We need a tracked bomb disposal robot. The buyers are police and army teams who each order one, with their own radio, lamps or cameras, so we'll build about 30 a year and hardly two the same. It goes up to a suspect package while the operator stays behind cover. It has to pick up 5 kg from the ground with the pick-up point 1 m ahead of its tracks, take packages up to 150 mm wide, and work to either side without turning the vehicle. The operator must see the way ahead, what is being gripped and the surroundings, and be able to speak to people nearby.

It rides in a van, so keep it within 1150 mm long, 700 wide and 1100 high when packed up, and under 125 kg so it can go up a loading ramp. It should do 0.5 m/s on the flat, climb a 30 degree ramp and get over a 150 mm kerb. It must work in rain. Customers have 24 V chargers, and a callout means 3 hours of mixed work on one charge. There must be a stop button on the machine: everything that moves stops and holds, the picture stays on, and letting the button go must not start anything.

I want to build it for under 20,000 euros in parts and labour. We're a small sheet metal and machining shop with two fitters. I can pay for one simple mould for the whole machine, not a set, and nothing should need special skills to put together.

**Design reasoning**

**What has to balance**

I start with the reach, because it sets the arm, the drives and the weight at the back. A pick-up point 1 m ahead of the tracks needs about 1.2 m from any pivot that stands behind the nose. One rigid boom of that length would be longer than the whole van space. So the arm folds: 688 mm from shoulder to elbow, 398 to the wrist and about 287 to the middle of the pads. Stretched, that is 1373 mm from a shoulder 197 mm behind the tracks' front.

With 5 kg held straight out, the load gives 5 x 9.81 x 1.37 = 67 N m at the shoulder. I estimate the upper arm, forearm and hand at 4.5, 4 and 3 kg, which adds about 87. The shoulder therefore needs about 155 N m. The same sum gives about 56 N m at the elbow and 18 at the wrist.

The robot must not tip over its front wheels. About their ground contact, the load is 5 kg at 1.49 m and the arm about 11.5 kg at 0.88 m, together 17.6 kg m. Two lead batteries (21 kg at 0.22 m) and two track motors (17.8 kg at 0.59 m) give 15 back, and I estimate another 13 from hull, tower and running gear. Lithium cells would be lighter, but they cost more and take away useful ballast. The cost aim decides for lead.

**Tracks that meet a kerb**

With the wheels at 100 mm radius over the tracks, a flat track would meet a 150 mm kerb above its front axle and only push against it. Powered flippers would solve that with two more drives. I raise the front idler to 285 mm instead. The track's underside there is 217 mm up, and it runs down at about 42 degrees.

A 30 degree ramp asks for 100 x 9.81 x 0.5 = 490 N plus rolling loss. Each track has 55 N m at a radius of 86 mm, so the pair pulls 1280 N. At 65 rpm that is 0.59 m/s.

Each track motor is 246 mm long, so two in line with the axles don't fit the 420 mm inside the hull. They lie above the axles, side by side with 8 mm between them, and drive down 2:1 through duplex chains. At rated torque a chain pulls 28 / 0.0184 = 1.5 kN, and a 6 mm strut takes that from the lower motor posts straight to the axle housing.

The one mould goes to the track: rubber pressed round an endless aramid band, with inner lugs that the slotted drive wheel engages. The idler slides 7 mm forward to tighten and 14 mm back to release. Its jack screw sits outside the hull, so tension is set with nothing taken off.

**An arm that folds over its own batteries**

To lie back over the hull and still reach the ground in front, the shoulder turns through 175 degrees. A linear actuator on a simple lever runs out of leverage well before that, so the joints have worm wheels. The shoulder motor gives 14.7 N m. A 40:1 worm at an estimated 37% overall leaves 220 N m against the 155 needed. Elbow and wrist are rated 95 and 35 N m.

A 212 mm motor directly behind the shoulder worm would lie across the battery hatch. I hang it under the deck, where it turns with the turret, and bring a chain up through the turret's 100 mm neck. The neck runs in a 120 x 136 x 8 crossed roller bearing, and a stop pin allows 92 degrees each way.

Peak shoulder torque is 400 N m, which puts 400 / 0.05 = 8 kN along the worm. Screws shouldn't carry that by friction, so the worm's posts are let 2 mm into grooves in both cheeks: 8000 / (2 x 2 x 44) = 45 MPa. At the elbow, four 5 mm hardened dowels take the thrust of lifting at about 57 MPa in shear. The upper arm is stock 60 x 50 x 3 tube in 6061-T6. At its root 155 N m gives about 15 MPa, so stiffness and joints matter more than strength.

The gripper's fingers are parallelograms, so the round rubber pads stay parallel out to 172 mm. An M8 screw pulls the links. At 2.2 N m and about 24% efficiency it pulls 2.6 kN, which the linkage turns into roughly 200 N at the pads. Two pads then hold 5 kg from a friction of 49 / (2 x 200) = 0.12 up, which rubber exceeds. Wide open at peak torque, each pair of pull links sees about 7 kN, hence tempered 42CrMo4 for links and pins.

**Thirty a year, each a little different**

The hull is 5052 sheet, cut by laser, bent and welded: 3 mm belly, 5 mm sides, 6 mm deck frame. Changing a customer's fittings is a changed cutting file, and most fittings share a 16.2 mm hole. Cheeks, forks and posts are milled from 6061, and shafts are turned. Six worm posts and three motor mounts are common to turret, elbow and wrist, and turret and elbow use worms of one pattern. The worm wheels are stock bronze ones, bored to order, because cutting throated teeth ourselves would need its own set-up. Gear cases, hood and tower cover have awkward shapes and small numbers, so they are sintered in PA12.

**Wiring, stopping and seeing**

Five driver boards and a main board stand on the deck cover under the latched rear housing. Two harnesses run up through the turret's foot. Their lower ends have slim plugs that pass its 16 mm holes, so a finished harness can be changed without cutting it.

The stop button drops a relay that feeds the contactor and the brakes on tracks, shoulder and roll. The other driven joints hold by friction in a worm or screw. With a slope of 2 / 25 = 0.08 the greased worms of turret, elbow and wrist may creep; if they do under test load, their motors need brakes. Radio and cameras stay on, and only the key's sprung reset position picks the relay up again.

One camera looks out of the nose, one sits above the forearm, and one stands on a pan and tilt tower with two lamps. A horn loudspeaker faces forward.

The fitters weld and paint the hull, then fit axles, drives and tracks. Turret, deck cover and tower are built on the bench and lowered in. The arm is built outward from the shoulder, and the batteries go in last.

**Check against the brief**

Two changes asked for below, the slide rails and the wrist camera, are still missing from the model that follows, and both must be in before it is released.

- Packed size: met. It is about 1050 mm long with its loosest cable loop, 607 over the idlers and 980 to the arm's lamp.
- Mass under 125 kg: not shown. My working figure is 100 kg, but a sum of the pieces may come nearer 113, without the rails and the wrist camera. It must be summed with them before release, and the first machine gets weighed.
- 5 kg from the ground, 1 m ahead: met, at about 1.14 m with the pads 100 mm up. The tipping margin rests on estimated masses and is to be tested.
- 150 mm packages: met, 172. Work to both sides: met, 92 degrees each way. About a track's outer edge 5 x 1.08 + 11.5 x 0.47 = 10.8 kg m tip, against 88.5 x 0.3 = 26.6.
- 0.5 m/s: met, 0.59. A 30 degree ramp: met on pull, with the arm folded: at 113 kg, slope and rails take about 1035 of the 1280 N; grip and tipping backwards are to be tested.
- 150 mm kerb: missed. The lower run has no rollers, so a kerb's edge can press the track up until the side plates, 76 mm above ground, touch. At the sumps they hang to 50 mm. Slide rails on each hull side must therefore carry this run and the sloping one up to the idler, which costs some weight and drive power. Still to be worked out are their section and fixings, as they must reach out over the track's lugs from a 5 mm side plate, and their drag: with all the weight on them and an assumed friction of 0.5, they would take 100 x 9.81 x 0.5 = 490 N of the 1280 N pull.
- Three hours on 24 V: to be tested. The 792 Wh hold for a 20 hour discharge. In three hours lead gives about 80% of that, 634 Wh, which allows at most 211 W on average, and steady driving at rated load would empty the batteries in well under an hour. The average draw of mixed work must be summed first; over 211 W it takes larger batteries. Customers' 24 V chargers suit these if set for lead, which we must ask them.
- Rain: to be tested. Covers have gaskets and the larger motors are IP65, but the shoulder worm runs open and will need regreasing; how often, and how the smaller motors are kept dry, is still to be worked out.
- Stop and restart: provided for in the circuit, to be tested on every machine.
- Views and speech: met for the way ahead and speech, and for the surroundings with the arm unfolded. The view of the grip is missed at steep wrist angles, because the forearm camera is tilted by hand. Nobody can do that from behind cover, so a small camera like the nose's must take its place, on the wrist, where it tilts with the hand; the lamp stays. It uses the same cores, as the arm's harness has none to spare, but its lead must cross the wrist joint. Still to be worked out are a place from which it sees past the palm and fingers at any roll, a loop of lead that follows the wrist through 180 degrees without catching, and a new hold for the lamp's case, whose screws now go into the forearm camera. The tower may pan only from -25 to 45 degrees while the arm is folded beside it, so the surroundings are missed on the drive up: a driving pose that frees the tower must be found.
- One simple mould: met, it makes the tracks. No special skills in assembly: to be tested, because the worms' shims are picked by measuring and the tower's pan bearings must be pressed in a set order.
- 20,000 euros: not costed; parts prices and the fitters' hours must be added up before release. Lead batteries, stock worm wheels, shared drive parts and a single mould serve it.

I also accept ten screws in the battery hatch. They keep it tight, but they make a battery change slow. The shoulder motor's hanger is 8 mm thick because of its harness window: at the motor's peak of 27 N m the chain pulls 27 / 0.018 = 1.5 kN. In 5 mm I estimate that this would make 400 MPa beside the window, and its S235 steel yields at 235; 8 mm brings that down to about 170. As the hanger also carries the shoulder's brake, it is to be load tested.

design.py (build123d, millimetres) builds the pieces and their assembly, and ends with product, the parts list, where each made piece names the folder of its shop programs. Part 1 of 6:

FILE: design.py
"""Tracked bomb disposal robot: two tracks, a turret arm with a gripper, and a camera tower."""
import math

from build123d import *


# ---------------------------------------------------------------- Hull (the nose is at -y)
HULL_HALF, SIDE_T, BELLY_T, FRAME_T, COVER_T = 215, 5, 3, 6, 3
INNER_HALF = HULL_HALF - SIDE_T
NOSE_Y, TAIL_Y, DECK_Z, CHIN_Z = -392, 575, 302, 252
KNEE = (-197, 110)  # where the sloping nose ends
FLOOR_Y, FLOOR_Z = -30, 80  # where the floor levels out
TAIL_CUT = 25  # the tail is cut away to clear stairs
SUMP_X, SUMP_Z, SUMP, SUMP_MOUTH = 135, 54, (20, 60, 80), 46  # a sump behind each drive wheel takes its sprocket; half lengths over its floor, ramps and lips
WELD_LAND, LEG_R = 4, 38  # the seams are welded tight, and screws through the hull go in with thread sealant
DECK_FOAM, SILL_T, SILL_Y = 3, 1, (-130, -94)  # foam seals hatch and cover; under the hatch's front edge it lies on a sill
COVER_Y, COVER_SEAT = -110, DECK_Z + DECK_FOAM - 1
COVER_Z = COVER_SEAT + COVER_T
HATCH_HALF, HATCH_Y, BAY_HALF, BAY_Y = 148, -350, 172, (-30, 553)  # opening of the deck frame
SEAM_Y, CROSS_BAR = 203, (188, 227)  # the battery hatch meets the deck cover on a bar of the frame
HATCH_SCREWS, COVER_SCREWS = ([(s * 194, y) for s in (1, -1) for y in ys] for ys in ((-85, 60, 180), (232, 390, 550)))
BAR_SCREWS, SILL_NUTS = ([(s * 45, y) for s in (1, -1)] for y in (195, -102))
SILL_SCREWS = [(s * x, -121) for s in (1, -1) for x in (45, 135)]
NOSE_CAMERA = (146, 277)
GLAND_HOLE, SWITCH_HOLE = 16.2, 22.3  # M16 glands and sockets; 22 mm panel switches to IEC 60947-5

# ---------------------------------------------------------------- Running gear
TRACK_X, TRACK_W, CARCASS, CLEAT_H, CLEAT_W = 260, 75, 8, 10, 19
CORD_W, CORD_T = 65, 1.5  # the endless cord band on the track's pitch line
LUG_W, LUG_H, LUG_ROOT, LUG_TIP = 44, 7.5, 11, 6
WHEEL_R, WHEEL_W, DRUM_R, DRIVE_SLOTS, SLOT_R = 82, 72, 72.5, 18, 6.5
LIP_W, TYRE_W, TYRE_SEAT, TYRE_STRETCH = 2, 8, 70.5, 1  # each tyre is stretched into a groove
RIB_R, RIB_W = 80, 3  # the metal ribs that guide the track's lugs
LANE_Z = LIP_W + TYRE_W + RIB_W
DISH_R, DISH_DEEP, HUB_R, WEB_Z = 68, 14, 26, 63  # hollow inner side of the wheels
AXLE_Z = WHEEL_R + CARCASS + CLEAT_H
ROAD, DRIVE, IDLER = (-135, AXLE_Z), (455, AXLE_Z), (-384, 285)
IDLER_R, IDLER_FLANGE_R, IDLER_FLANGE_T, IDLER_W, IDLER_WAIST = 50, 57, 5, 87, 22
WHEEL_X, IDLER_X = TRACK_X - WHEEL_W / 2, TRACK_X - IDLER_W / 2
BLOCK_W, BLOCK_Y, BLOCK_Z, BLOCK_TOP, BLOCK_HEAD, SLIDE_GAP = 29, (-404, -270), 268, 318, 42, 0.3
BLOCK_SCREWS, BLOCK_SCREW_Z, HORN_Y = (-318, -281), 281, -341
TAKE_UP, SLACKEN = 7, 14  # the idler block's travel: forward to tighten the track, back to take it off
LASER_D, LASER_Z, LASER_DEEP, LASER_LEAD_Y = 16, 306, 38, -369
JACK_TIP, JACK_Z, JACK_OUT, JACK_T = -262, 265, 11, 15  # the jack screw lies outside the hull, within the track's loop
JACK_Y, JACK_L, JACK_LUG, JACK_LUG_SCREWS = JACK_TIP + SLACKEN, 45, (20, 42), (-13, 13)
CARRIER_T, ROAD_FLANGE_T, ROAD_PCD, FLANGE_SCREWS = 6, 6.5, 42, 6
CARRIER_SCREWS, STUD = [(-148, 215), (-62, 224), (-30, 135)], (4, 176)
ROAD_SEATS, IDLER_SEATS = (16, 48), (7.5, 70.5)  # bearings, from the wheel's inner face
HUB_CAP = (42, 7)
# Track drive
HOUSING_X, HOUSING_L, HOUSING_D, HOUSING_PCD, AXLE_D = 165, 71, 64, 76, 25
SPROCKET_X, SPROCKET_L, TRACK_CHAIN_X, TRACK_TEETH, TRACK_LINKS = 139, 25, 152.5, (24, 12), 48
CHAIN_06B, CHAIN_05B = (9.525, 6.35, 5.72, 8.2, 23.8, (-5.12, 5.12)), (8, 5, 3, 7.1, 8, (0,))  # ISO 606: pitch, roller, inner width, plate, width, rows
PINION_X, PINION_L, PINION_SCREW = 143, 28, 23.5
MOTOR_AT, MOTOR_PLATE_X, MOTOR_PLATE_T = (52, 131.8), 133, 6
POST_ALONG, POST_ACROSS, POST_D, POST_STEP = 42, 39, 18, 16  # from the motor's axis, along the chain and across it
STRUT_X, STRUT_T = 172, 6  # the strut takes the chain's pull from the lower posts straight to the axle housing
CHAIN_SET = (-4, 2)  # the ends of the slots by which a motor is moved to tighten or slacken its chain
# Batteries, under the hatch; both lift out beside the stowed arm
BATTERY, BATTERY_Y, TRAY_T, TRAY_H, TRAY_SIDE = (130, 195, 160), 85, 3, 50, 60
POLE_Y, POLE_D, POLE_H, TAG_T, TAG_L, TAG_BARREL = 72, 16, 12, 2, 26, 9
FUSE_W, FUSE_H, FUSE_X, FUSE_BAR_T, FUSE_SLEEVE = 22, 10, 32, 3, 8.4  # the fuse sits beside the plus post, on a stud that a sleeve insulates from its bar
TRAY_Z, TRAY_LIP = FLOOR_Z + BELLY_T, 30
LINER, LINER_Z, TRAY_PLAY, CUSHION_T, CUSHION_SQUEEZE = (110, 14, 10), 13.5, 7, 20, 7  # foam round and over the blocks takes up their 2 mm of tolerance each way
TRAY_HALF, TRAY_END = BATTERY[0] + TRAY_PLAY + TRAY_T, BATTERY[1] / 2 + TRAY_PLAY + TRAY_T
STRAP_Y, STRAP_T, STRAP_W = -36, 3, 44
STRAP_SCREWS = [(s * (TRAY_HALF + 20), STRAP_Y + y) for s in (1, -1) for y in (-12, 12)]

# ---------------------------------------------------------------- Rear housing
HOOD_Y, HOOD_TOP, HOOD_T = 205, 395, 2  # screws through the housing go in with sealant under their heads
FOAM_T, FOAM_SQUEEZE, RIM_W, RIM_T = 4, 1.2, 12, 3  # a welded rim spreads the housing's load on its closed-cell gasket
HOOD_Z = COVER_Z + FOAM_T - FOAM_SQUEEZE
SEAT_PIN, SEAT_PINS = 6, [(x, y) for x in (-180, 180) for y in (HOOD_Y + 18, TAIL_Y - 18)]  # locate the rim, which the latches draw down on their collars
LATCH_Y, LATCH_SCREWS_Z, CATCH_SCREWS_Z = (232, 548), (274, 288), (322, 331)
GRIP_Y, GRIP_Z, GRIP_SPAN = 360, 368, 120
GRIP_ROOM, GRIP_BAR, GRIP_BACKING = 48, (8, 20), (160, 52, 4)  # room for a hand behind the bar, and a plate that spreads its load
SOCKETS = [(168, 346), (-100, 330)]
HORN_AT, HORN_FOOT, HORN_SHELF_Z, HORN_SCREWS = (86, 95, 412), 52, 352, [(-20, 330), (20, 330)]
KEY_AT, AERIAL_AT, TOWER_GLANDS = (172, 238), (-52, 500), [(22, 400), (185, 520)]
STOP_AT = (-140, 320)  # behind the arm
VENT_AT = (60, 374)  # high in the rear wall, for the batteries' gas
# Electronics on the deck cover
DRIVER, MAIN_BOARD, BOARD_T, BOARD_INSET, STANDOFF_H = (110, 80), (110, 80), 1.6, 4.5, 6
GAP_PAD, GAP_PAD_X = (34, 70, 7), 23  # leads the heat of a driver's transistors into the deck cover
DRIVERS_AT, MAIN_AT = [(-118, 280), (-118, 372), (-118, 464), (0, 464), (118, 500)], (0, 280)
UNITS = {"contactor": ((100, 280), (50, 60, 42)), "fuse": ((118, 352), (108, 56, 30)), "radio": ((-110, 534), (110, 48, 26)), "converter": ((5, 534), (80, 48, 24)), "terminals": ((5, 335), (96, 22, 22)),
         "branches": ((153, 296), (46, 36, 26))}
PORTS = {"supply": (-47, 0), "A": (47, 9), "B": (43.5, -27), "bus": (-20, -34), "count A": (-18, 35), "count B": (-37, -34)}  # the terminals of a driver board
MAIN_PORTS = {"supply": (-47, 0), "coils": (47, 14), "lamps": (47, -16), "bus": (-20, -34), "radio": (0, -34), "angles": (-16, 34), "stop": (3, 33), "home": (-34, 34), "tower": (15, -34)}
LOOM_AT, LOOM, TRIM_T, TRIM_LIP = (10, 375), (94, 48), 1.5, 3
# Keyed plugs part the batteries, the turret with its arm, the rear housing and the elbow motor from the hull's wiring. Sizes of their sockets
BATTERY_SOCKET, LOOM_SOCKET, LID_SOCKET, ELBOW_SOCKET, PLUG_TONGUE = (64, 47, 21), (60, 34, 60), (60, 60, 34), (46, 25, 22), 10
BATTERY_SOCKET_AT, LOOM_SOCKET_AT, LID_SOCKET_AT, ELBOW_SOCKET_X = (-20, 212), (-191, 170), (105, 415), 205
# The arm's harnesses end in slim plugs of 2 x 3 ways at 3 mm pitch, which pass the turret's foot one after another; their sockets snap into a panel
SLIM, SLIM_SOCKET, SLIM_TONGUE, SLIM_CUTOUT, PANEL_T = (10, 8), (-9, 8), 7, (13.8, 8.2), 2
SOCKET_PLATE, SOCKET_PLATE_AT, SOCKET_ROW = (36, 78), (189, 150, 254), [(0, 14 * k) for k in range(2, -3, -1)]

# ---------------------------------------------------------------- Gear motors: diameter, gearbox, motor, brake and encoder, pilot, its height, shaft, its length, key, bolt circle, thread
TRACK_MOTOR = (96, 70, 140, 36, 50, 4, 16, 36, 5, 70, 6)
SHOULDER_MOTOR = (62, 60, 118, 34, 36, 3, 14, 28, 5, 52, 5)
ARM_MOTOR = (42, 46, 70, 14, 25, 2.5, 8, 22, 3, 32, 4)
ROLL_MOTOR = (36, 44, 52, 34, 20, 3, 8, 15, 3, 29, 3)
GRIP_MOTOR = (32, 30, 28, 6, 16, 2, 6, 15, 2.5, 27, 3)
FLAT_MOTOR, FLAT_MOTOR_HOLES = (58, 40, 33), [(x, y) for x in (-35, 13) for y in (-15, 15)]
FLAT_SENSOR = (24, 8)  # on the back of its output shaft

# ---------------------------------------------------------------- Worm stages: the worm lies on X, its wheel at +Y. Module, worm's pitch diameter, teeth, face
TURRET_GEAR, SHOULDER_GEAR, ELBOW_GEAR, WRIST_GEAR = (2, 25, 75, 16), (2.5, 30, 40, 24), (2, 25, 38, 18), (2, 25, 24, 14)
BACKLASH, SHIM = 0.12, 0.5  # shims are picked at assembly, from 0.2 to 0.8, to take up the end play
POST, POST_T, POST_SCREW, POST_X = 43, 16, 17, 45  # bearing posts; a shim on each side packs them to the tube's stock bore
TURRET_PACKING, WORM_SCREW_SINK = 1, 8  # the packing sets the turret's worm level with its wheel
WORM_BEARING = (15, 35, 11)  # 7202
THRUST_DOWEL, DOWEL_Y, DOWEL_SEAT, DOWEL_SOCKET = (5, 16), 10.5, 8, (5.02, 5)  # two dowels, pressed into each elbow cheek, enter the front post and take the worm's thrust
MOUNT_L, MOUNT_SCREWS_X, MOUNT_SCREW = 36, (9, 27), 15
WRIST_POST_X, WRIST_NOSE = -25, 11
ELBOW_HUB, WRIST_HUB, ELBOW_SLOT, GEAR_GAP, HUB_GAP = 25, 18.5, 25, 0.8, 0.5  # the greased cases of elbow and wrist close round their wheels' hubs
CASE_FOOT, ELBOW_CASE_SCREW, ELBOW_CAP_SCREW, CAP_LUG = 3.5, (-72, 8), 48.5, (10, 3)
WRIST_CASE_SCREW, WRIST_CAP_SCREWS = (-19.5, -14), (-45, -35)

# ---------------------------------------------------------------- Turret
TURRET_Y, PLATE_HALF, PLATE_Y, PLATE_T = -255, 172, -385, 12
PLATE_Z = DECK_Z + PLATE_T
PLATE_SCREWS = [(s * 160, y) for s in (1, -1) for y in (-373, -285, -124)] + [(s * 60, -373) for s in (1, -1)]
HANDLE_X, HANDLE_Y, HANDLE_D, HANDLE_BEND, HANDLE_END = (110, 165), (-355, -215), 10, 15, 44
EYE, EYE_Y, EYE_Z, EYE_SCREW = (36, 16, 15), 26, 7, 12
HANDLE_PIN, HANDLE_PIN_Y, HANDLE_SWING = (4, 20), 36.5, 85  # a cross pin beside each eye stops the handle short of upright, clear of the turret
SLEW, RING_D, RING_T, RING_PCD = (120, 136, 8), 154, 3, 145  # crossed roller bearing and its clamp ring
SLEW_SEAT = SLEW[1] + 0.04  # H7
SLEW_DEEP, NECK_BORE, NECK_PCD, NECK_Z = SLEW[2] - 0.1, 100, 110, DECK_Z - 4  # the clamp ring grips the bearing; the neck runs on as the worm wheel's pilot
STOP_PIN, STOP_GROOVE = (5, 12), (6, 3.5)  # a spring pin, and the width and depth of the groove at whose ends it stops an axis
TURRET_SWING, TURRET_STOP_R, HOME_AT, HOME_L, HOME_GAP = 92, 72.5, (52, 43.5), 30, 1.5  # the home switch, from the turret's worm
FOOT_D, FOOT_Z, FOOT_TOP, CONE_D, CONE_Z = 156, PLATE_Z + 1, 325, 108, 342
CHEEK_GAP, CHEEK_T, CHEEK_HALF, CHEEK_R, CHEEK_BOLTS = 51, 14, 57, 37, (-28, 0, 28)
SHOULDER_WORM_Z, SHOULDER_POST_X, SHOULDER_POST_SCREW = 347, 41, 16
POST_TONGUE = (12, 2)  # each post is let into both cheeks, whose grooves take the worm's thrust
CHAIN_X, SHOULDER_TEETH, SHOULDER_LINKS = -36, 14, 46
CHAIN_ROOM, CASE_WALL, DRAIN = (23.5, 5), 1.7, (8, 2)  # half sizes of the chain's slot and case; the groove that drains the turret
SHOULDER_DROP = (SHOULDER_LINKS - SHOULDER_TEETH) / 2 * CHAIN_05B[0]
HANGER_T, HANGER_X, HANGER_R = 8, -19, 73
HARNESS_HOLES, HARNESS_HOLE, HARNESS_D = [(48.5, 12), (-48.5, 12)], 16, 9
LIFT_LEAD_D, LIFT_TIE = 6, 69  # the shoulder motor's lead is tied to it near the turret's axis, and hangs free from there

# ---------------------------------------------------------------- Arm: X along each link, Z along the joint's axis
UPPER_ARM, FOREARM, SHOULDER_POSE, ELBOW_POSE = 688, 398, 25, 159
ARM_W, UPPER_H, FORE_H, WALL, TUBE_R = 50, 60, 50, 3, 2
BOND = 0.2  # each fork's plug is bonded into the tube's stock bore with this gap, and screwed
UPPER_START, FORE_START, PLUG_L, NOTCH = 72, 100, 44, 66
PLUG_SCREWS = [(x, y) for x in (11, 33) for y in (-14, 14)]
# Pivots: bearing (bore, outside, width), radius of the fork's ears, spring pin (diameter, length), radius of the pins' circle, cheek, collar and shim
SHOULDER_PIVOT, ELBOW_PIVOT, WRIST_PIVOT = ((30, 55, 9), 38, (8, 50), 26, CHEEK_T, 36), ((25, 47, 8), 26, (6, 45), 19.5, 12, 29), ((15, 28, 7), 19, (5, 40), 13.5, 9, 18)
COLLAR_T, NOSE_D, MAGNET_GAP = 2.5, 10, 1  # each shaft is pressed home to its collar, and its nose holds the magnet close under the sensor
SENSOR_D, SENSOR_SCREW, SENSOR_FLANGE = 22, 17.5, 2.8
BOX_X, BOX_DEEP, BOX_SCREWS, BOX_PORTS = (135, 275), 30, [(160, -19), (250, -19)], [(172, -43), (260, -43)]
HOOD_X, HOOD_RISE, FORE_SCREWS, SKIN_T = (98, 168), 56, [(FORE_START + x, y) for x, y in PLUG_SCREWS], 1.5
UPPER_CLIPS, FORE_CLIPS, CLIP_Z, TIE_X = (190, 310, 450, 580), (272,), 9, 128
FORE_TIE_X, FORE_TIE_HEAD, TIE_TAIL = 297, 17, 42
CONDUIT_X, CONDUIT_HOLE, WRIST_LEAD_X, WRIST_LEAD_HOLE, GROMMET_HOLE = 425, 32, 153, 17.5, 12  # each hole passes its lead's plug
# The hood is the lid of a sealed box, in which the leads of wrist, roll, grip and camera plug into the harness
PLUG_BOX, PLUG_BOX_WALL, PLUG_BOX_END = (HOOD_X[1] - HOOD_X[0], 46, HOOD_RISE - FORE_H / 2 - DECK_FOAM + 1), 2.5, 7
PLUG_BOX_SCREWS, HOOD_SCREWS = (-20, 6), [(x, y) for x in (-25, 25) for y in (-18, 18)]
BULKHEAD_X, BULKHEAD_SOCKETS = -3, [(y, z) for z in (9.5, 21.5) for y in (9, -9)]
LEAD_SEAL, LEAD_Z, REAR_LEADS, FRONT_LEADS = (32, 24, 4), 13, [(7, HARNESS_D), (-4, 3)], [(1, 8), (9.5, 3), (-8.5, 5)]  # each lead's place and diameter
STALK_WEB = 50  # the leads pass under it
STALK_X, STALK_TOP, STALK_T, STALK_PIVOT, STALK_SCREWS = (170, 232), 118, 3, (200, -86), [(x, y) for x in (188, 223) for y in (-16, 16)]
SPY, SPY_X, SPY_FLOOR, SPY_POSE, SPY_SCREWS = (60, 50), (-117, 27), 40, 16, (-9, 9)  # the arm camera's case
CAP_T, CAP_SPIGOT, SPY_WINDOW, SPY_LAMP_X = 3, 9, (42, 30), -12

# ---------------------------------------------------------------- Wrist and gripper: X from the pitch axis
FORK_X, FORK_SEAT, FORK_SLOT, ROLL_X, ROLL_D = (44, 56), 47, 29, (56, 97), 70
FORK_EDGES = (-11, 14)  # one edge of the ears is cut back to pass the worm's case
ROLL_SCREWS = [(y, z) for y in (-23.5, 23.5) for z in (-19.5, 19.5)]
ROLL_BEARING, ROLL_SEATS = (40, 52, 7), (68, 90)  # 6808
SHIELD_T = 1  # closes the housing's bore where the fork is narrower
ROLL_SPACER, CLIP_ROOM = (44, 1.5), 53.5  # a spacer keeps the circlip's lugs off the bearing; DIN 471 asks 52.6 to spread it
SLIP_X, SLIP_ROOM, SLIP_RING, SLIP_FLANGE, SLIP_SCREWS, SLIP_LEAD = 48, 44, (12.5, 13.5), (25, 2), (-9.5, 9.5), (52, -17)  # capsule slip ring in the fork's web
ROLL_MODULE, ROLL_TEETH, GEAR_X, GEAR_PLATE_T = 1.25, (66, 22), (103, 111), 5
ROLL_OFFSET, ROLL_LEAN = ROLL_MODULE * sum(ROLL_TEETH) / 2, -3 * 360 / ROLL_TEETH[0]  # the roll motor lies three teeth above the pitch axis
CASE_R, CASE_SCREWS, CASE_H = (47, 24), [(-47, -22), (-47, 22)], 12.5
PALM_X, PALM, PALM_FLANGE, PALM_SCREWS = (122, 147), (104, 46), 60, [(y, z) for y in (-21, 21) for z in (-14, 14)]
KNUCKLE, GUIDE, FINGER_L, FINGER_H, FINGER_W, TONGUE_W = (170, 32), (-12, 14), 95, 11, 20, 9.6
PULL_AT, PULL_L, PULL_T, NUT_PIN, PIN_D, PIN_GROOVE = 36, 52, 4, 11, 6, 5
PIN_PLAY, JAW_T, JAW_SCREWS = 0.05, 5, (-8, 8)
PAD_D, PAD_T, PAD_AHEAD, PAD_DROP, JAW_POSE, JAW_OPEN = 52, 5, 27, 19, 86, 172
NUT_L, LEAD_D, LEAD_PITCH = 14, 8, 1.25
ROD, ROD_Z, NUT_BAR = (6, 60), 17, 10.4  # two rods guide the nut and take the fingers' side load

# ---------------------------------------------------------------- Tower: from the top of the rear housing
TOWER_AT, BASE, BASE_SCREWS = (148, 420), (124, 130, 48), [(x, y) for x in (-48, 48) for y in (-51, 51)]
PAN_SEATS, PAN_BORE, PLATTER_D, PLATTER_Z, TILT_Z = (20, 41), 37 - 0.014, 132, (50, 62), 165
TILT_POST_X, TILT_POST_W, TILT_FLANGE_X, TILT_PCD = (-38, -20), 44, -47, 22
PAN_SWING, PAN_STOP_R, TILT_SWING, TILT_STOP_R = 170, 41, 35, 19  # stops that save the leads
EARTH_SCREW, DOME_SEAM = (44, 38), (-45, 90, 100)
DOME_WALL, DOME_PINS, DOME_SCREWS_Z, DOME_FLANGE = 2.5, [(-36, -34), (36, -34)], (88, 116), 4  # the cover stands on two pins and is screwed to the tilt post from behind
BASE_ROOF, ACCESS_D = 8, 10  # a plugged hole in the base's roof reaches the tilt post's screws
DOME = [(62, -53, 51, 100, 30), (72, -56, 56, 105, 31), (90, -58, 60, 108, 32), (130, -58, 61, 108, 32), (165, -58, 58, 106, 32), (190, -58, 49, 94, 29), (208, -57, 36, 74, 24), (222, -55, 14, 42, 14)]  # z, x0, x1, depth, corner
YOKE_X, YOKE_T, YOKE_W, TABLE_Z, TABLE_HALF, MAT_T = -66, 5, 40, 237, 57, 8
HEAD, HEAD_T, HEAD_WINDOW, HEAD_POSTS = (110, 236, 88.5), 2, (80, 66), [(x, y) for x in (-38, 38) for y in (-45, 45)]
WINDOW_Z, WINDOW_LAP, WINDOW_SCREWS = 46, (10, 7), [(x, z) for x in (-44.5, 44.5) for z in (-35, 35)]
HEAD_Z, SEAL_T, SEAL_SQUEEZE, LID_PEAK, ZOOM_SCREWS = TABLE_Z + MAT_T, 5, 1.5, 6, (-95, -70)
LAMP_D, LAMP_L, LAMP_AXIS, LAMP_AHEAD, LAMPS_AT = 64, 78, 38, 42, [(-41, -88), (41, -88)]

# ---------------------------------------------------------------- Standard sizes
PITCH = {3: 0.5, 4: 0.7, 5: 0.8, 6: 1, 8: 1.25, 10: 1.5}
CLEAR = {3: 3.4, 4: 4.5, 5: 5.5, 6: 6.6, 8: 9, 10: 11}
COUNTERBORE = {3: 6.5, 4: 8, 5: 10, 6: 11}
TAPPING, TAPPING_PILOT = 2.9, 2.3  # screws for plastics
CLINCH = {3: (4.2, 6.3, 1.5), 5: (6.4, 8.7, 2)}  # self-clinching nuts: hole, body, height; those in stainless sheet are the hardened kind
BEARINGS = {"6205": (25, 52, 15), "6004": (20, 42, 12), "6804": (20, 32, 7), "6805": (25, 37, 7), "6802": (15, 24, 5), "6902": (15, 28, 7)}
X, Y, Z = Vector(1, 0, 0), Vector(0, 1, 0), Vector(0, 0, 1)


# ================================================================ Features that many pieces share
def polar(r, degrees):
    return r * math.cos(math.radians(degrees)), r * math.sin(math.radians(degrees))


def circle_of(pcd, count, first=45):
    return [polar(pcd / 2, first + k * 360 / count) for k in range(count)]


def level(spots, z):
    return [(x, y, z) for x, y in spots]


def chamfered(outline):
    """A turned outline (r, z) whose corners (r, z, c) are broken by c."""
    points = []
    for before, corner, after in zip(outline[-1:] + outline[:-1], outline, outline[1:] + outline[:1]):
        here = Vector(*corner[:2])
        ends = [here + (Vector(*p[:2]) - here).normalized() * corner[2] for p in (before, after)] if len(corner) > 2 else [here]
        points += [(p.X, p.Y) for p in ends]
    return points


def turned(outline, mode=Mode.ADD):
    with BuildSketch(Plane.XZ, mode=Mode.PRIVATE) as section:
        Polygon(*chamfered(outline), align=None)
    revolve(section.sketch, Axis.Z, mode=mode)


def sleeve(bore, outside, length, edge=0.3, start=0):
    return [(bore / 2, start, edge), (outside / 2, start, edge), (outside / 2, start + length, edge), (bore / 2, start + length, edge)]


def contour(corners):
    """A flat face from corners (x, y), or (x, y, radius) where they are rounded."""
    runs = []
    for before, corner, after in zip(corners[-1:] + corners[:-1], corners, corners[1:] + corners[:1]):
        here = Vector(*corner[:2])
        if len(corner) == 2 or not corner[2]:
            runs.append([here])
            continue
        u, v = ((Vector(*p[:2]) - here).normalized() for p in (before, after))
        half = math.radians(u.get_angle(v)) / 2
        reach = corner[2] / math.tan(half)
        runs.append([here + u * reach, here + (u + v).normalized() * corner[2] * (1 / math.sin(half) - 1), here + v * reach])
    edges = []
    for run, following in zip(runs, runs[1:] + runs[:1]):
        edges += [Edge.make_three_point_arc(*run)] if len(run) == 3 else []
        edges += [Edge.make_line(run[-1], following[0])] if (run[-1] - following[0]).length > 1e-6 else []
    face = Face(Wire(edges))
    return face if face.normal_at().Z > 0 else -face


def tangents(circles, offset=0):
    """For circles (x, y, r), listed anticlockwise: the outward normal and the two ends of each straight run round them."""
    runs = []
    for a, b in zip(circles, circles[1:] + circles[:1]):
        span = Vector(b[0] - a[0], b[1] - a[1])
        normal = span.normalized().rotate(Axis.Z, -math.degrees(math.acos((a[2] - b[2]) / span.length)))
        runs.append((normal, Vector(*a[:2]) + normal * (a[2] + offset), Vector(*b[:2]) + normal * (b[2] + offset)))
    return runs


def wrapped(circles, offset=0):
    """The face inside a band drawn tight round the circles."""
    runs, edges = tangents(circles, offset), []
    for (_, start, end), following in zip(runs, runs[1:] + runs[:1]):
        edges += [Edge.make_line(start, end), Edge.make_tangent_arc(end, end - start, following[1])]
    return Face(Wire(edges))


def folded(path, thickness, radius):
    """The section of a sheet that is bent along path; the metal lies to the left of it."""
    points = [Vector(*p) for p in path]
    lefts = [(b - a).normalized().rotate(Axis.Z, 90) for a, b in zip(points, points[1:])]
    near, far = [], []
    for point, a, b in zip(points, lefts[:1] + lefts, lefts + lefts[-1:]):
        across, turn = point + (a + b) * (thickness / (1 + a.dot(b))), a.cross(b).Z
        radii = (0, 0) if abs(turn) < 1e-9 else (radius + thickness, radius) if turn > 0 else (radius, radius + thickness)
        near.append((point.X, point.Y, radii[0]))
        far.append((across.X, across.Y, radii[1]))
    return contour(near + far[::-1])


def prism(face, start, end, plane=Plane.XY, mode=Mode.ADD):
    with BuildSketch(plane.offset(start), mode=Mode.PRIVATE) as sketch:
        add(face)
    extrude(sketch.sketch, end - start, dir=plane.z_dir, mode=mode)


def panel(x0, x1, y0, y1, radius=0):
    return contour([(x0, y0, radius), (x1, y0, radius), (x1, y1, radius), (x0, y1, radius)])


def disc(d, x=0, y=0):
    return Face(Wire.make_circle(d / 2, Plane((x, y, 0))))


def oblong(d, centre, way, ends):
    """A slot about centre, whose round ends lie so far along way."""
    return wrapped([(*tuple(Vector(centre) + Vector(way).normalized() * end)[:2], d / 2) for end in ends])


def at(point, way=Z, x=None):
    """A place whose z axis points along way."""
    return Location(Plane(point, x_dir=x, z_dir=way))


def sunk(points, way, outline):
    with BuildPart(mode=Mode.PRIVATE) as tool:
        turned(outline)
    with Locations(*[at(point, way) for point in points]):
        add(tool.part, mode=Mode.SUBTRACT)


def drilled(points, way, d, depth, lead=0, head=None):
    """Holes into a face that looks along way, with a lead-in or countersink, or a counterbore (diameter, depth)."""
    mouth = [(head[0] / 2, 0), (head[0] / 2, -head[1]), (d / 2, -head[1])] if head else [(d / 2 + lead, 0), (d / 2, -lead)] if lead else [(d / 2, 0)]
    sunk(points, way, [(0, 0), *mouth, (d / 2, -depth), (0, -depth)])


def reamed(points, way, d, depth):
    """Blind holes for dowels; the reamer stops short of the drill's floor."""
    drilled(points, way, round(d - 0.2, 1), depth)
    drilled(points, way, d, depth - 0.5, lead=0.3)


def countersunk(points, way, size, depth):
    drilled(points, way, CLEAR[size], depth, lead=round(2.24 * size - CLEAR[size], 1) / 2 + 0.05)  # for ISO 10642


def blind_thread(size, depth):
    """A blind tapped hole from its mouth inward (r, depth): the thread, the spare core hole and the drill's point."""
    core = round(size - PITCH[size] + 0.01, 1) / 2
    return [(size / 2, 0), (size / 2, depth), (core, depth), (core, depth + 2 * PITCH[size]), (0, depth + 2 * PITCH[size] + 0.6 * core)]


def tapped(points, way, size, depth):
    sunk(points, way, [(0, 0)] + [(r, -z) for r, z in blind_thread(size, depth)])


def key_slot(width, start, end, floor, top=30):
    """A round-ended slot along z, milled from the +x side down to floor."""
    prism(panel(-width / 2, width / 2, start, end, width / 2), floor, top, Plane.YZ, Mode.SUBTRACT)


def tray(length, width, height, t):
    """An open box folded from one sheet: floor at z = 0, the walls along y overlap those along x."""
    x, y, zone = length / 2, width / 2, 2 * t  # the corner seams and their reliefs are welded shut before painting, and drawn open
    prism(folded([(-x, height), (-x, 0), (x, 0), (x, height)], t, t), zone - y, y - zone, Plane.XZ)
    prism(folded([(-y, height), (-y, 0), (y, 0), (y, height)], t, t), zone - x, x - zone, Plane.YZ)
    for a in (-x, x - t):
        prism(panel(a, a + t, -y, y), zone + t, height)
    for b in (-y, y - t):
        prism(panel(t + 0.3 - x, x - t - 0.3, b, b + t), zone + t, height)


def pitch_radius(gear):
    return gear[0] * gear[2] / 2


def centres(gear):
    return pitch_radius(gear) + gear[1] / 2


def worm_lead(gear):
    return round(math.pi * gear[0], 3)


def worm_groove(gear):
    """The width of a worm's groove at its root."""
    return round(worm_lead(gear) / 2 + BACKLASH - 2.5 * gear[0] * math.tan(math.radians(20)), 2)


def teeth(module, count, start, end):
    """Cuts involute teeth of 20 degrees; a tooth stands on +x."""
    r = module * count / 2
    base, root, tip = r * math.cos(math.radians(20)), r - 1.25 * module, r + 1.05 * module
    involute = lambda a: math.tan(math.acos(min(base / a, 1))) - math.acos(min(base / a, 1))
    half_gap = lambda a: math.degrees(math.pi / 2 / count + BACKLASH / 2 / r + involute(a) - involute(r))
    low = max(base, root + 0.3 * module)
    left, right = ([polar(a, s * half_gap(a)) for a in (low, (low + tip) / 2, tip)] for s in (1, -1))
    feet = [polar(root, s * (half_gap(low) if base > root else half_gap(root))) for s in (1, -1)]
    gap = Wire([Edge.make_three_point_arc(*left), Edge.make_three_point_arc(*right), *Wire.make_polygon([left[0], *feet, right[0]], close=False).edges(),
                *Wire.make_polygon([left[2], (tip + 1, 0), right[2]], close=False).edges()])
    with PolarLocations(0, count, 180 / count):
        add(Solid.extrude(Pos(0, 0, start) * Face(gap), Z * (end - start)), mode=Mode.SUBTRACT)


def hobbed_flank(gear, r, z, side):
    """The angle from a gap's middle to which a hob of the worm's own size cuts its wheel, at radius r and height z."""
    module, reach = gear[0], []
    for turn in (k / 400 for k in range(-240, 241)):
        y = centres(gear) - r * math.cos(turn)
        from_worm = math.hypot(y, z)
        if from_worm < gear[1] / 2 + 1.25 * module:
            half = worm_lead(gear) / 4 + BACKLASH / 2 + (gear[1] / 2 - from_worm) * math.tan(math.radians(20))
            reach.append(side * (turn - (r * math.sin(turn) - side * half - module / 2 * math.atan2(z, y)) / pitch_radius(gear)))
    return side * math.degrees(max(reach))


def throated_teeth(gear):
    """Cuts the teeth of a worm wheel, which wrap round the worm and bear on it along lines; a tooth stands on +x at mid-face."""
    module, sections = gear[0], []
    for z in (k * (gear[3] / 2 + 0.1) / 2 for k in range(-2, 3)):
        root, top = centres(gear) - math.sqrt((gear[1] / 2 + 1.25 * module) ** 2 - z * z), pitch_radius(gear) + 1.55 * module
        low = root + 0.3 * module
        left, right = ([Vector(*polar(r, hobbed_flank(gear, r, z, side)), z) for r in (low, (low + top) / 2, top)] for side in (1, -1))
        feet = [Vector(*polar(root, hobbed_flank(gear, root + 0.1 * module, z, side)), z) for side in (1, -1)]
        sections.append(Wire([Edge.make_three_point_arc(*left), Edge.make_three_point_arc(*right), *Wire.make_polygon([left[0], *feet, right[0]], close=False).edges(),
                              *Wire.make_polygon([left[2], (top + 1, 0, z), right[2]], close=False).edges()]))
    with PolarLocations(0, gear[2], 180 / gear[2]):
        add(Solid.make_loft(sections), mode=Mode.SUBTRACT)


def stop_groove(radius, middle, swing, z):
    """A groove in an underside, whose ends meet a stop pin when the piece has turned by swing either way."""
    half = swing - math.degrees((STOP_GROOVE[0] - STOP_PIN[0]) / 2 / radius)
    with BuildSketch(Plane.XY.offset(z), mode=Mode.PRIVATE) as groove:
        SlotArc(Edge.make_three_point_arc(*(polar(radius, middle + s * half) for s in (-1, 0, 1))), STOP_GROOVE[0])
    extrude(groove.sketch, STOP_GROOVE[1], dir=Z, mode=Mode.SUBTRACT)


def worm_thread(gear, start, end):
    """Cuts a single right-hand thread whose crest lies on +x at z = 0."""
    module, lead, half = gear[0], worm_lead(gear), worm_groove(gear) / 2
    root, rise = gear[1] / 2 - 1.25 * module, 2.25 * module + 0.3
    flare = rise * math.tan(math.radians(20))
    section = Face(Wire.make_polygon([(root, 0, -half), (root + rise, 0, -half - flare), (root + rise, 0, half + flare), (root, 0, half)]))
    turn = Solid.sweep(section, Wire([Edge.make_helix(lead, lead, root)]), is_frenet=True)
    for k in range(math.floor(start / lead) - 2, math.ceil(end / lead) + 1):
        with Locations((0, 0, (k + 0.5) * lead)):
            add(turn, mode=Mode.SUBTRACT)


def turned_piece(outline):
    with BuildPart() as piece:
        turned(outline)
    return piece.part


# ================================================================ Hull
def make_hull_belly():
    with BuildPart() as belly:
        prism(folded([(NOSE_Y, DECK_Z), (NOSE_Y, CHIN_Z), KNEE, (FLOOR_Y, FLOOR_Z), (TAIL_Y - TAIL_CUT, FLOOR_Z), (TAIL_Y, FLOOR_Z + TAIL_CUT), (TAIL_Y, DECK_Z)], BELLY_T, 3), -INNER_HALF, INNER_HALF, Plane.YZ)
        for x in (INNER_HALF - BLOCK_W - SLIDE_GAP, -INNER_HALF):  # the idler blocks slide through the nose
            prism(panel(x, x + BLOCK_W + SLIDE_GAP, NOSE_Y, NOSE_Y + BELLY_T), BLOCK_Z - SLIDE_GAP, DECK_Z, mode=Mode.SUBTRACT)
        drilled([(NOSE_CAMERA[0], NOSE_Y, NOSE_CAMERA[1])], -Y, GLAND_HOLE, BELLY_T)
        for x in (SUMP_X, -HULL_HALF):
            prism(panel(x, x + HULL_HALF - SUMP_X, DRIVE[0] - SUMP_MOUTH, DRIVE[0] + SUMP_MOUTH, 3), FLOOR_Z, FLOOR_Z + BELLY_T, mode=Mode.SUBTRACT)
    return belly.part


def make_sump():  # from under the drive axle
    half, width = list(zip(SUMP, (SUMP_Z, FLOOR_Z - BELLY_T, FLOOR_Z - BELLY_T))), INNER_HALF - SUMP_X
    with BuildPart() as sump:
        prism(folded([(-y, z) for y, z in half[::-1]] + half, BELLY_T, 3), 0, width, Plane.YZ)
        drilled([(width / 2, 0, SUMP_Z)], -Z, 6, BELLY_T)  # drain
    return sump.part


def make_sump_end():
    half = [(SUMP[0], SUMP_Z, 6), (SUMP[1] + WELD_LAND, FLOOR_Z - BELLY_T), (SUMP[1] + WELD_LAND, FLOOR_Z)]
    with BuildPart() as end:
        prism(contour(half + [(-p[0], *p[1:]) for p in half[::-1]]), 0, BELLY_T)
    return end.part


def slim_cutouts(spots, start, end, plane=Plane.XY):
    for x, y in spots:
        prism(panel(x - SLIM_CUTOUT[0] / 2, x + SLIM_CUTOUT[0] / 2, y - SLIM_CUTOUT[1] / 2, y + SLIM_CUTOUT[1] / 2), start, end, plane, Mode.SUBTRACT)


def make_socket_plate():  # under the battery hatch, on the near side
    wall, half = INNER_HALF - SOCKET_PLATE_AT[0], SOCKET_PLATE[1] / 2
    with BuildPart() as plate:
        prism(contour([(wall, -half), (wall, half), (wall - SOCKET_PLATE[0], half, 4), (wall - SOCKET_PLATE[0], -half, 4)]), -PANEL_T, 0)
        slim_cutouts(SOCKET_ROW, -PANEL_T, 0)
    return plate.part


MOTOR_POSTS = [tuple(Vector(u, v).rotate(Axis.Z, math.degrees(math.atan2(MOTOR_AT[1], MOTOR_AT[0]))))[:2] for u, v in
               ((POST_ALONG, -POST_ACROSS), (POST_ALONG, POST_ACROSS), (-POST_ALONG, POST_ACROSS), (-POST_ALONG, -POST_ACROSS))]


def motor_post_spots(side):
    return [(DRIVE[0] + side * (MOTOR_AT[0] + y), DRIVE[1] + MOTOR_AT[1] + z) for y, z in MOTOR_POSTS]


def hull_side(side):
    """Drawn as seen from +x: X is the robot's y, Y its z."""
    outer, way = (SIDE_T, Z) if side > 0 else (0, -Z)
    sump = [(DRIVE[0] + y, z - WELD_LAND, 8) for y, z in ((-SUMP[1] - 6, FLOOR_Z), (-SUMP[0], SUMP_Z), (SUMP[0], SUMP_Z), (SUMP[1] + 6, FLOOR_Z))]
    with BuildPart() as plate:
        with BuildSketch() as outline:
            add(contour([(TAIL_Y, DECK_Z), (HORN_Y, DECK_Z, 2), (HORN_Y, BLOCK_Z, 3), (NOSE_Y, BLOCK_Z, 2), (NOSE_Y, CHIN_Z - WELD_LAND, 8), (KNEE[0], KNEE[1] - WELD_LAND, 8),
                         (FLOOR_Y, FLOOR_Z - WELD_LAND, 8), *sump, (TAIL_Y - TAIL_CUT, FLOOR_Z - WELD_LAND, 8), (TAIL_Y, FLOOR_Z + TAIL_CUT - WELD_LAND, 8)]))
            add(wrapped([(*ROAD, LEG_R), (ROAD[0] - 10, ROAD[1] + 60, LEG_R + 12)]))  # the leg behind the road wheel
            for y in BLOCK_SCREWS:
                add(oblong(CLEAR[8], (y, BLOCK_SCREW_Z), X, (-TAKE_UP, SLACKEN)), mode=Mode.SUBTRACT)
        extrude(amount=SIDE_T)
        drilled([(*DRIVE, outer)], way, HOUSING_D + 0.3, SIDE_T)
        drilled([(DRIVE[0] + y, DRIVE[1] + z, outer) for y, z in circle_of(HOUSING_PCD, FLANGE_SCREWS, 0)], way, 5, SIDE_T)
        drilled(level(CARRIER_SCREWS + [STUD], outer), way, CLEAR[8], SIDE_T)
        drilled([(JACK_Y + JACK_T / 2, JACK_Z + z, outer) for z in JACK_LUG_SCREWS], way, CLEAR[6], SIDE_T)
        countersunk(level(motor_post_spots(side), outer), way, 6, SIDE_T)
        drilled([(y, z, outer) for y in LATCH_Y for z in LATCH_SCREWS_Z], way, 3, SIDE_T)
    return plate.part


def make_near_hull_side():
    return hull_side(1)


def make_far_hull_side():
    return hull_side(-1)


def socket_holes(size):
    return [(8 - size[0] / 2, 0), (size[0] / 2 - PLUG_TONGUE - 8, 0)]


FRAME_SOCKET_SCREWS = ([(BATTERY_SOCKET_AT[0] + u, BATTERY_SOCKET_AT[1]) for u, _ in socket_holes(BATTERY_SOCKET)]
                       + [(LOOM_SOCKET_AT[0], LOOM_SOCKET_AT[1] - u) for u, _ in socket_holes(LOOM_SOCKET)])


def make_deck_frame():
    front, notch = NOSE_Y + BELLY_T, INNER_HALF - BLOCK_W - SLIDE_GAP
    both = lambda half: half + [(-p[0], *p[1:]) for p in half[::-1]]
    with BuildPart() as frame:
        with BuildSketch():
            add(contour(both([(notch, front), (notch, HORN_Y, 2), (INNER_HALF, HORN_Y), (INNER_HALF, TAIL_Y - BELLY_T)])))
            add(contour(both([(HATCH_HALF, HATCH_Y, 15), (HATCH_HALF, BAY_Y[0] - 30, 15), (BAY_HALF, BAY_Y[0], 15), (BAY_HALF, CROSS_BAR[0], 5)])), mode=Mode.SUBTRACT)
            add(panel(-BAY_HALF, BAY_HALF, CROSS_BAR[1], BAY_Y[1], 15), mode=Mode.SUBTRACT)
        extrude(amount=FRAME_T)
        drilled(level(PLATE_SCREWS, FRAME_T), Z, 6, FRAME_T)
        drilled(level(HATCH_SCREWS + BAR_SCREWS + COVER_SCREWS, FRAME_T), Z, 5, FRAME_T)
        countersunk(level(FRAME_SOCKET_SCREWS, FRAME_T), Z, 4, FRAME_T)
    return frame.part


def board_holes(size):
    return [(a * (size[0] / 2 - BOARD_INSET), b * (size[1] / 2 - BOARD_INSET)) for a in (-1, 1) for b in (-1, 1)]


STANDOFFS = [(x + u, y + v) for (x, y), size in [(spot, DRIVER) for spot in DRIVERS_AT] + [(MAIN_AT, MAIN_BOARD)] for u, v in board_holes(size)]
UNIT_SCREWS = [(x + s * (size[0] / 2 - 10), y) for (x, y), size in UNITS.values() for s in (-1, 1)] + [(LID_SOCKET_AT[0] + u, LID_SOCKET_AT[1]) for u, _ in socket_holes(LID_SOCKET)]
HATCH_HOLES = HATCH_SCREWS + BAR_SCREWS + SILL_NUTS


def make_battery_hatch():
    with BuildPart() as hatch:
        prism(panel(-HULL_HALF, HULL_HALF, COVER_Y + 0.5, SEAM_Y - 0.5, 3), 0, COVER_T)
        drilled(level(HATCH_HOLES, COVER_T), Z, CLEAR[5], COVER_T)
    return hatch.part


def deck_gasket(front, back, holes):
    with BuildPart() as frame:
        prism(panel(-INNER_HALF, INNER_HALF, front, back, 3), 0, DECK_FOAM)
        prism(panel(26 - INNER_HALF, INNER_HALF - 26, front + 15, back - 15, 5), 0, DECK_FOAM, mode=Mode.SUBTRACT)
        drilled(level(holes, DECK_FOAM), Z, CLEAR[5], DECK_FOAM)
    return frame.part


def make_hatch_gasket():
    return deck_gasket(COVER_Y + 0.5, SEAM_Y - 0.5, HATCH_HOLES)


def make_cover_gasket():
    return deck_gasket(SEAM_Y + 1, TAIL_Y, COVER_SCREWS)


def make_hatch_sill():  # closes the seam between deck plate and hatch
    with BuildPart() as sill:
        prism(panel(0.3 - HATCH_HALF, HATCH_HALF - 0.3, *SILL_Y, 1), 0, SILL_T)
        drilled(level(SILL_SCREWS, SILL_T), Z, CLEAR[4], SILL_T)
        drilled(level(SILL_NUTS, SILL_T), Z, CLINCH[5][0], SILL_T)
    return sill.part


def make_deck_cover():
    with BuildPart() as cover:
        with BuildSketch():
            add(panel(-HULL_HALF, HULL_HALF, SEAM_Y, TAIL_Y, 3))
            with Locations(LOOM_AT):
                SlotOverall(*LOOM, mode=Mode.SUBTRACT)
        extrude(amount=COVER_T)
        drilled(level(COVER_SCREWS, COVER_T), Z, CLEAR[5], COVER_T)
        drilled(level(UNIT_SCREWS, COVER_T), Z, CLEAR[4], COVER_T)
        drilled(level(STANDOFFS, COVER_T), Z, 3, COVER_T)
        drilled(level(SEAT_PINS, COVER_T), Z, SEAT_PIN, COVER_T)
    return cover.part


def make_jack_lug():
    high, half = JACK_LUG[0], JACK_LUG[1] / 2
    with BuildPart() as lug:
        prism(contour([(0, -half), (high, -half, 4), (high, half, 4), (0, half)]), 0, JACK_T)
        drilled([(JACK_OUT, 0, JACK_T)], Z, 8, JACK_T)
        tapped([(0, y, JACK_T / 2) for y in JACK_LUG_SCREWS], -X, 6, 13)
    return lug.part


def make_jack_plate():  # covers the side's slots, and leads the jack screw's push to the idler block's screws
    front, low, high = BLOCK_SCREWS[0] - 8, JACK_Z - 8, BLOCK_SCREW_Z + 9
    with BuildPart() as plate:
        prism(contour([(front, BLOCK_SCREW_Z - 9, 8), (BLOCK_SCREWS[1], low, 8), (JACK_TIP, low, 2), (JACK_TIP, high, 2), (front, high, 8)]), 0, JACK_T)
        drilled([(y, BLOCK_SCREW_Z, JACK_T) for y in BLOCK_SCREWS], Z, 8.4, JACK_T)
    return plate.part


def make_battery_tray():
    y, x, upright, flare = TRAY_END, TRAY_HALF, 22, 6  # the end lips are flared, to guide a battery in
    with BuildPart() as piece:
        prism(folded([(-x - TRAY_LIP, TRAY_H), (-x, TRAY_H), (-x, 0), (x, 0), (x, TRAY_H), (x + TRAY_LIP, TRAY_H)], TRAY_T, 3), -TRAY_SIDE, TRAY_SIDE, Plane.XZ)
        prism(folded([(-y - flare, TRAY_H - 10), (-y, upright), (-y, 0), (y, 0), (y, upright), (y + flare, TRAY_H - 10)], TRAY_T, 3), -x / 2, x / 2, Plane.YZ)
        prism(panel(-x + 14, x - 14, -y + 14, y - 14, 5), 0, TRAY_T)
        drilled(level(STRAP_SCREWS, TRAY_H + TRAY_T), Z, CLINCH[5][0], TRAY_T)
    return piece.part


def make_battery_liner():
    with BuildPart() as liner:
        prism(panel(-LINER[0] / 2, LINER[0] / 2, -LINER[1] / 2, LINER[1] / 2, 2), 0, LINER[2])
    return liner.part


STRAP_Z = TRAY_T + BATTERY[2] + CUSHION_T - CUSHION_SQUEEZE


def make_battery_strap():
    x, foot = TRAY_HALF, TRAY_H + TRAY_T
    with BuildPart() as strap:
        prism(folded([(-x - TRAY_LIP, foot), (-x, foot), (-x, STRAP_Z), (x, STRAP_Z), (x, foot), (x + TRAY_LIP, foot)], STRAP_T, 3), -STRAP_Y - STRAP_W / 2, STRAP_W / 2 - STRAP_Y, Plane.XZ)
        drilled(level(STRAP_SCREWS, foot + STRAP_T), Z, CLEAR[5], STRAP_T)
    return strap.part

def make_battery_pad():
    with BuildPart() as pad:
        prism(panel(10 - BATTERY[0], BATTERY[0] - 10, 3 - STRAP_W / 2, STRAP_W / 2 - 3, 3), 0, CUSHION_T)
    return pad.part


# ================================================================ Running gear
TRACK_WHEELS = [(*ROAD, WHEEL_R), (*DRIVE, WHEEL_R), (*IDLER, IDLER_R)]


def track_stations():
    """A place on the track's inner face for each pitch, Y outward; the first lies under the drive axle."""
    runs, spans = tangents(TRACK_WHEELS), []
    for k in (1, 2, 0):
        arriving, (normal, start, end) = runs[k - 1][0], runs[k]
        turn = math.atan2(arriving.cross(normal).Z, arriving.dot(normal)) % (2 * math.pi)
        spans += [(turn * (TRACK_WHEELS[k][2] + CARCASS / 2), TRACK_WHEELS[k], arriving, turn), ((end - start).length, start, normal, end)]
    total = sum(span[0] for span in spans)
    count, places = round(total / (2 * math.pi * (WHEEL_R + CARCASS / 2) / DRIVE_SLOTS)), []
    for n in range(count):
        s, k = n * total / count, 0
        while s > spans[k][0]:
            s, k = s - spans[k][0], k + 1
        length, first, normal, last = spans[k]
        if k % 2 == 0:
            normal = normal.rotate(Axis.Z, math.degrees(last * s / length))
        point = first + (last - first) * (s / length) if k % 2 else Vector(*first[:2]) + normal * first[2]
        places.append(Location(point, (0, 0, math.degrees(math.atan2(normal.Y, normal.X)) - 90)))
    return places


def make_track_cords():
    with BuildPart() as band:
        with BuildSketch():
            add(wrapped(TRACK_WHEELS, (CARCASS + CORD_T) / 2))
            add(wrapped(TRACK_WHEELS, (CARCASS - CORD_T) / 2), mode=Mode.SUBTRACT)
        extrude(amount=CORD_W / 2, both=True)
    return band.part


def make_track():  # moulded in the shape in which it runs
    stations, top = track_stations(), CARCASS + CLEAT_H
    with BuildPart() as track:
        with BuildSketch():
            add(wrapped(TRACK_WHEELS, CARCASS))
            with Locations(*stations):
                add(contour([(-CLEAT_W / 2 - 1, CARCASS - 3), (CLEAT_W / 2 + 1, CARCASS - 3), (CLEAT_W / 2 - 2, top), (2 - CLEAT_W / 2, top)]))
            add(wrapped(TRACK_WHEELS), mode=Mode.SUBTRACT)
            add(panel(IDLER[0], 2 * DRIVE[0], -top, 0), mode=Mode.SUBTRACT)
        extrude(amount=TRACK_W / 2, both=True)
        with BuildSketch():
            with Locations(*stations):
                add(contour([(-LUG_ROOT / 2, 1), (-LUG_TIP / 2, -LUG_H), (LUG_TIP / 2, -LUG_H), (LUG_ROOT / 2, 1)]))
        extrude(amount=LUG_W / 2, both=True)
        add(make_track_cords(), mode=Mode.SUBTRACT)
        for s in (1, -1):  # left by the mould's pins, which hold the cord band
            drilled([(place * Pos(0, CARCASS / 2, s * TRACK_W / 2)).position for place in stations[::4]], s * Z, 3, (TRACK_W - CORD_W) / 2 + 0.5)
    return track.part


def make_tyre():
    with BuildPart() as tyre:
        with BuildSketch():
            Circle(WHEEL_R)
            Circle(TYRE_SEAT - TYRE_STRETCH, mode=Mode.SUBTRACT)
        extrude(amount=TYRE_W)
    return tyre.part


def wheel_rim(drum):
    """A wheel's outside from its dished inner face: a lip and a tyre's seat at each end, and the drum between them."""
    end = [(DRUM_R, 0, 0.5), (DRUM_R, LIP_W), (TYRE_SEAT, LIP_W), (TYRE_SEAT, LIP_W + TYRE_W)]
    return [(DISH_R, DISH_DEEP), (DISH_R, 0, 1), *end, *drum, *[(p[0], WHEEL_W - p[1], *p[2:]) for p in end[::-1]]]


ROAD_SEAT, IDLER_SEAT = (42 - 0.014) / 2, (32 - 0.02) / 2  # press fits for a 6004 and a 6804
RIB_Z = (LANE_Z - RIB_W, WHEEL_W - LANE_Z + RIB_W)
ROAD_DRUM = [(RIB_R, RIB_Z[0]), (RIB_R, LANE_Z), (DRUM_R, LANE_Z), (DRUM_R, WHEEL_W - LANE_Z), (RIB_R, WHEEL_W - LANE_Z), (RIB_R, RIB_Z[1])]
DRIVE_DRUM = [(DRUM_R, RIB_Z[0]), (DRUM_R, LANE_Z), (WHEEL_R, LANE_Z, 0.5), (WHEEL_R, WHEEL_W - LANE_Z), (RIB_R, WHEEL_W - LANE_Z), (RIB_R, RIB_Z[1])]
ROAD_WHEEL = wheel_rim(ROAD_DRUM) + [(ROAD_SEAT, WHEEL_W, 1), (ROAD_SEAT, ROAD_SEATS[1]), (18, ROAD_SEATS[1]), (18, ROAD_SEATS[0] + 12), (ROAD_SEAT, ROAD_SEATS[0] + 12), (ROAD_SEAT, DISH_DEEP, 1)]
DRIVE_WHEEL = wheel_rim(DRIVE_DRUM) + [(17.5, WHEEL_W, 0.5), (17.5, WHEEL_W - 6), (AXLE_D / 2, WHEEL_W - 6, 0.5), (AXLE_D / 2, DISH_DEEP, 0.5)]


def wheel_pocket():
    with BuildSketch(Plane.XY.offset(DISH_DEEP), mode=Mode.PRIVATE) as ring:
        Circle(DISH_R - 2)
        Circle(HUB_R, mode=Mode.SUBTRACT)
    extrude(ring.sketch, WEB_Z - DISH_DEEP, mode=Mode.SUBTRACT)


def make_road_wheel():
    with BuildPart() as wheel:
        turned(ROAD_WHEEL)
        wheel_pocket()
    return wheel.part


def make_drive_wheel():
    with BuildPart() as wheel:
        turned(DRIVE_WHEEL)
        wheel_pocket()
        with BuildSketch(Plane.XY.offset(LANE_Z)):
            with PolarLocations(WHEEL_R - LUG_H - 1.5 + SLOT_R + 5, DRIVE_SLOTS, -90):
                SlotCenterToCenter(10, 2 * SLOT_R)
        extrude(amount=WHEEL_W - 2 * LANE_Z, mode=Mode.SUBTRACT)
        prism(panel(0, AXLE_D / 2 + 3.3, -4, 4), 0, WHEEL_W, mode=Mode.SUBTRACT)  # keyway, DIN 6885
    return wheel.part


def make_guide_ring():  # the drive wheel's inner rib, welded on when the slots are milled
    return washer(2 * DRUM_R + 0.2, 2 * RIB_R, RIB_W)


def idler_outline():
    t, lane, end = IDLER_FLANGE_T, (IDLER_W - LUG_W) / 2 - 2, IDLER_W
    half = [(14, IDLER_SEATS[0] + 7), (IDLER_SEAT, IDLER_SEATS[0] + 7), (IDLER_SEAT, 0, 1), (IDLER_FLANGE_R, 0, 1), (IDLER_FLANGE_R, t), (IDLER_R, t), (IDLER_R, lane), (IDLER_WAIST, lane)]
    return half + [(p[0], end - p[1], *p[2:]) for p in half[:1:-1]] + [(IDLER_SEAT, IDLER_SEATS[1]), (14, IDLER_SEATS[1])]


IDLER_WHEEL = idler_outline()


def make_idler_wheel():
    return turned_piece(IDLER_WHEEL)


def tapped_end(end, size=8, depth=16, way=-1):
    return [(r, end + way * z) for r, z in blind_thread(size, depth)]


IDLER_SHOULDER, ROAD_SHOULDER = IDLER_X + IDLER_SEATS[0] - INNER_HALF, WHEEL_X + ROAD_SEATS[0] - HULL_HALF - CARRIER_T
IDLER_END, ROAD_END = IDLER_X + IDLER_SEATS[1] + 7 - INNER_HALF, WHEEL_X + ROAD_SEATS[1] + 12 - HULL_HALF - CARRIER_T
IDLER_AXLE = [(0, 1 - BLOCK_W), (10.02, 1 - BLOCK_W, 1), (10.02, 0), (11.8, 0, 0.3), (11.8, IDLER_SHOULDER, 0.3), (10, IDLER_SHOULDER), (10, IDLER_END, 0.5), *tapped_end(IDLER_END)]
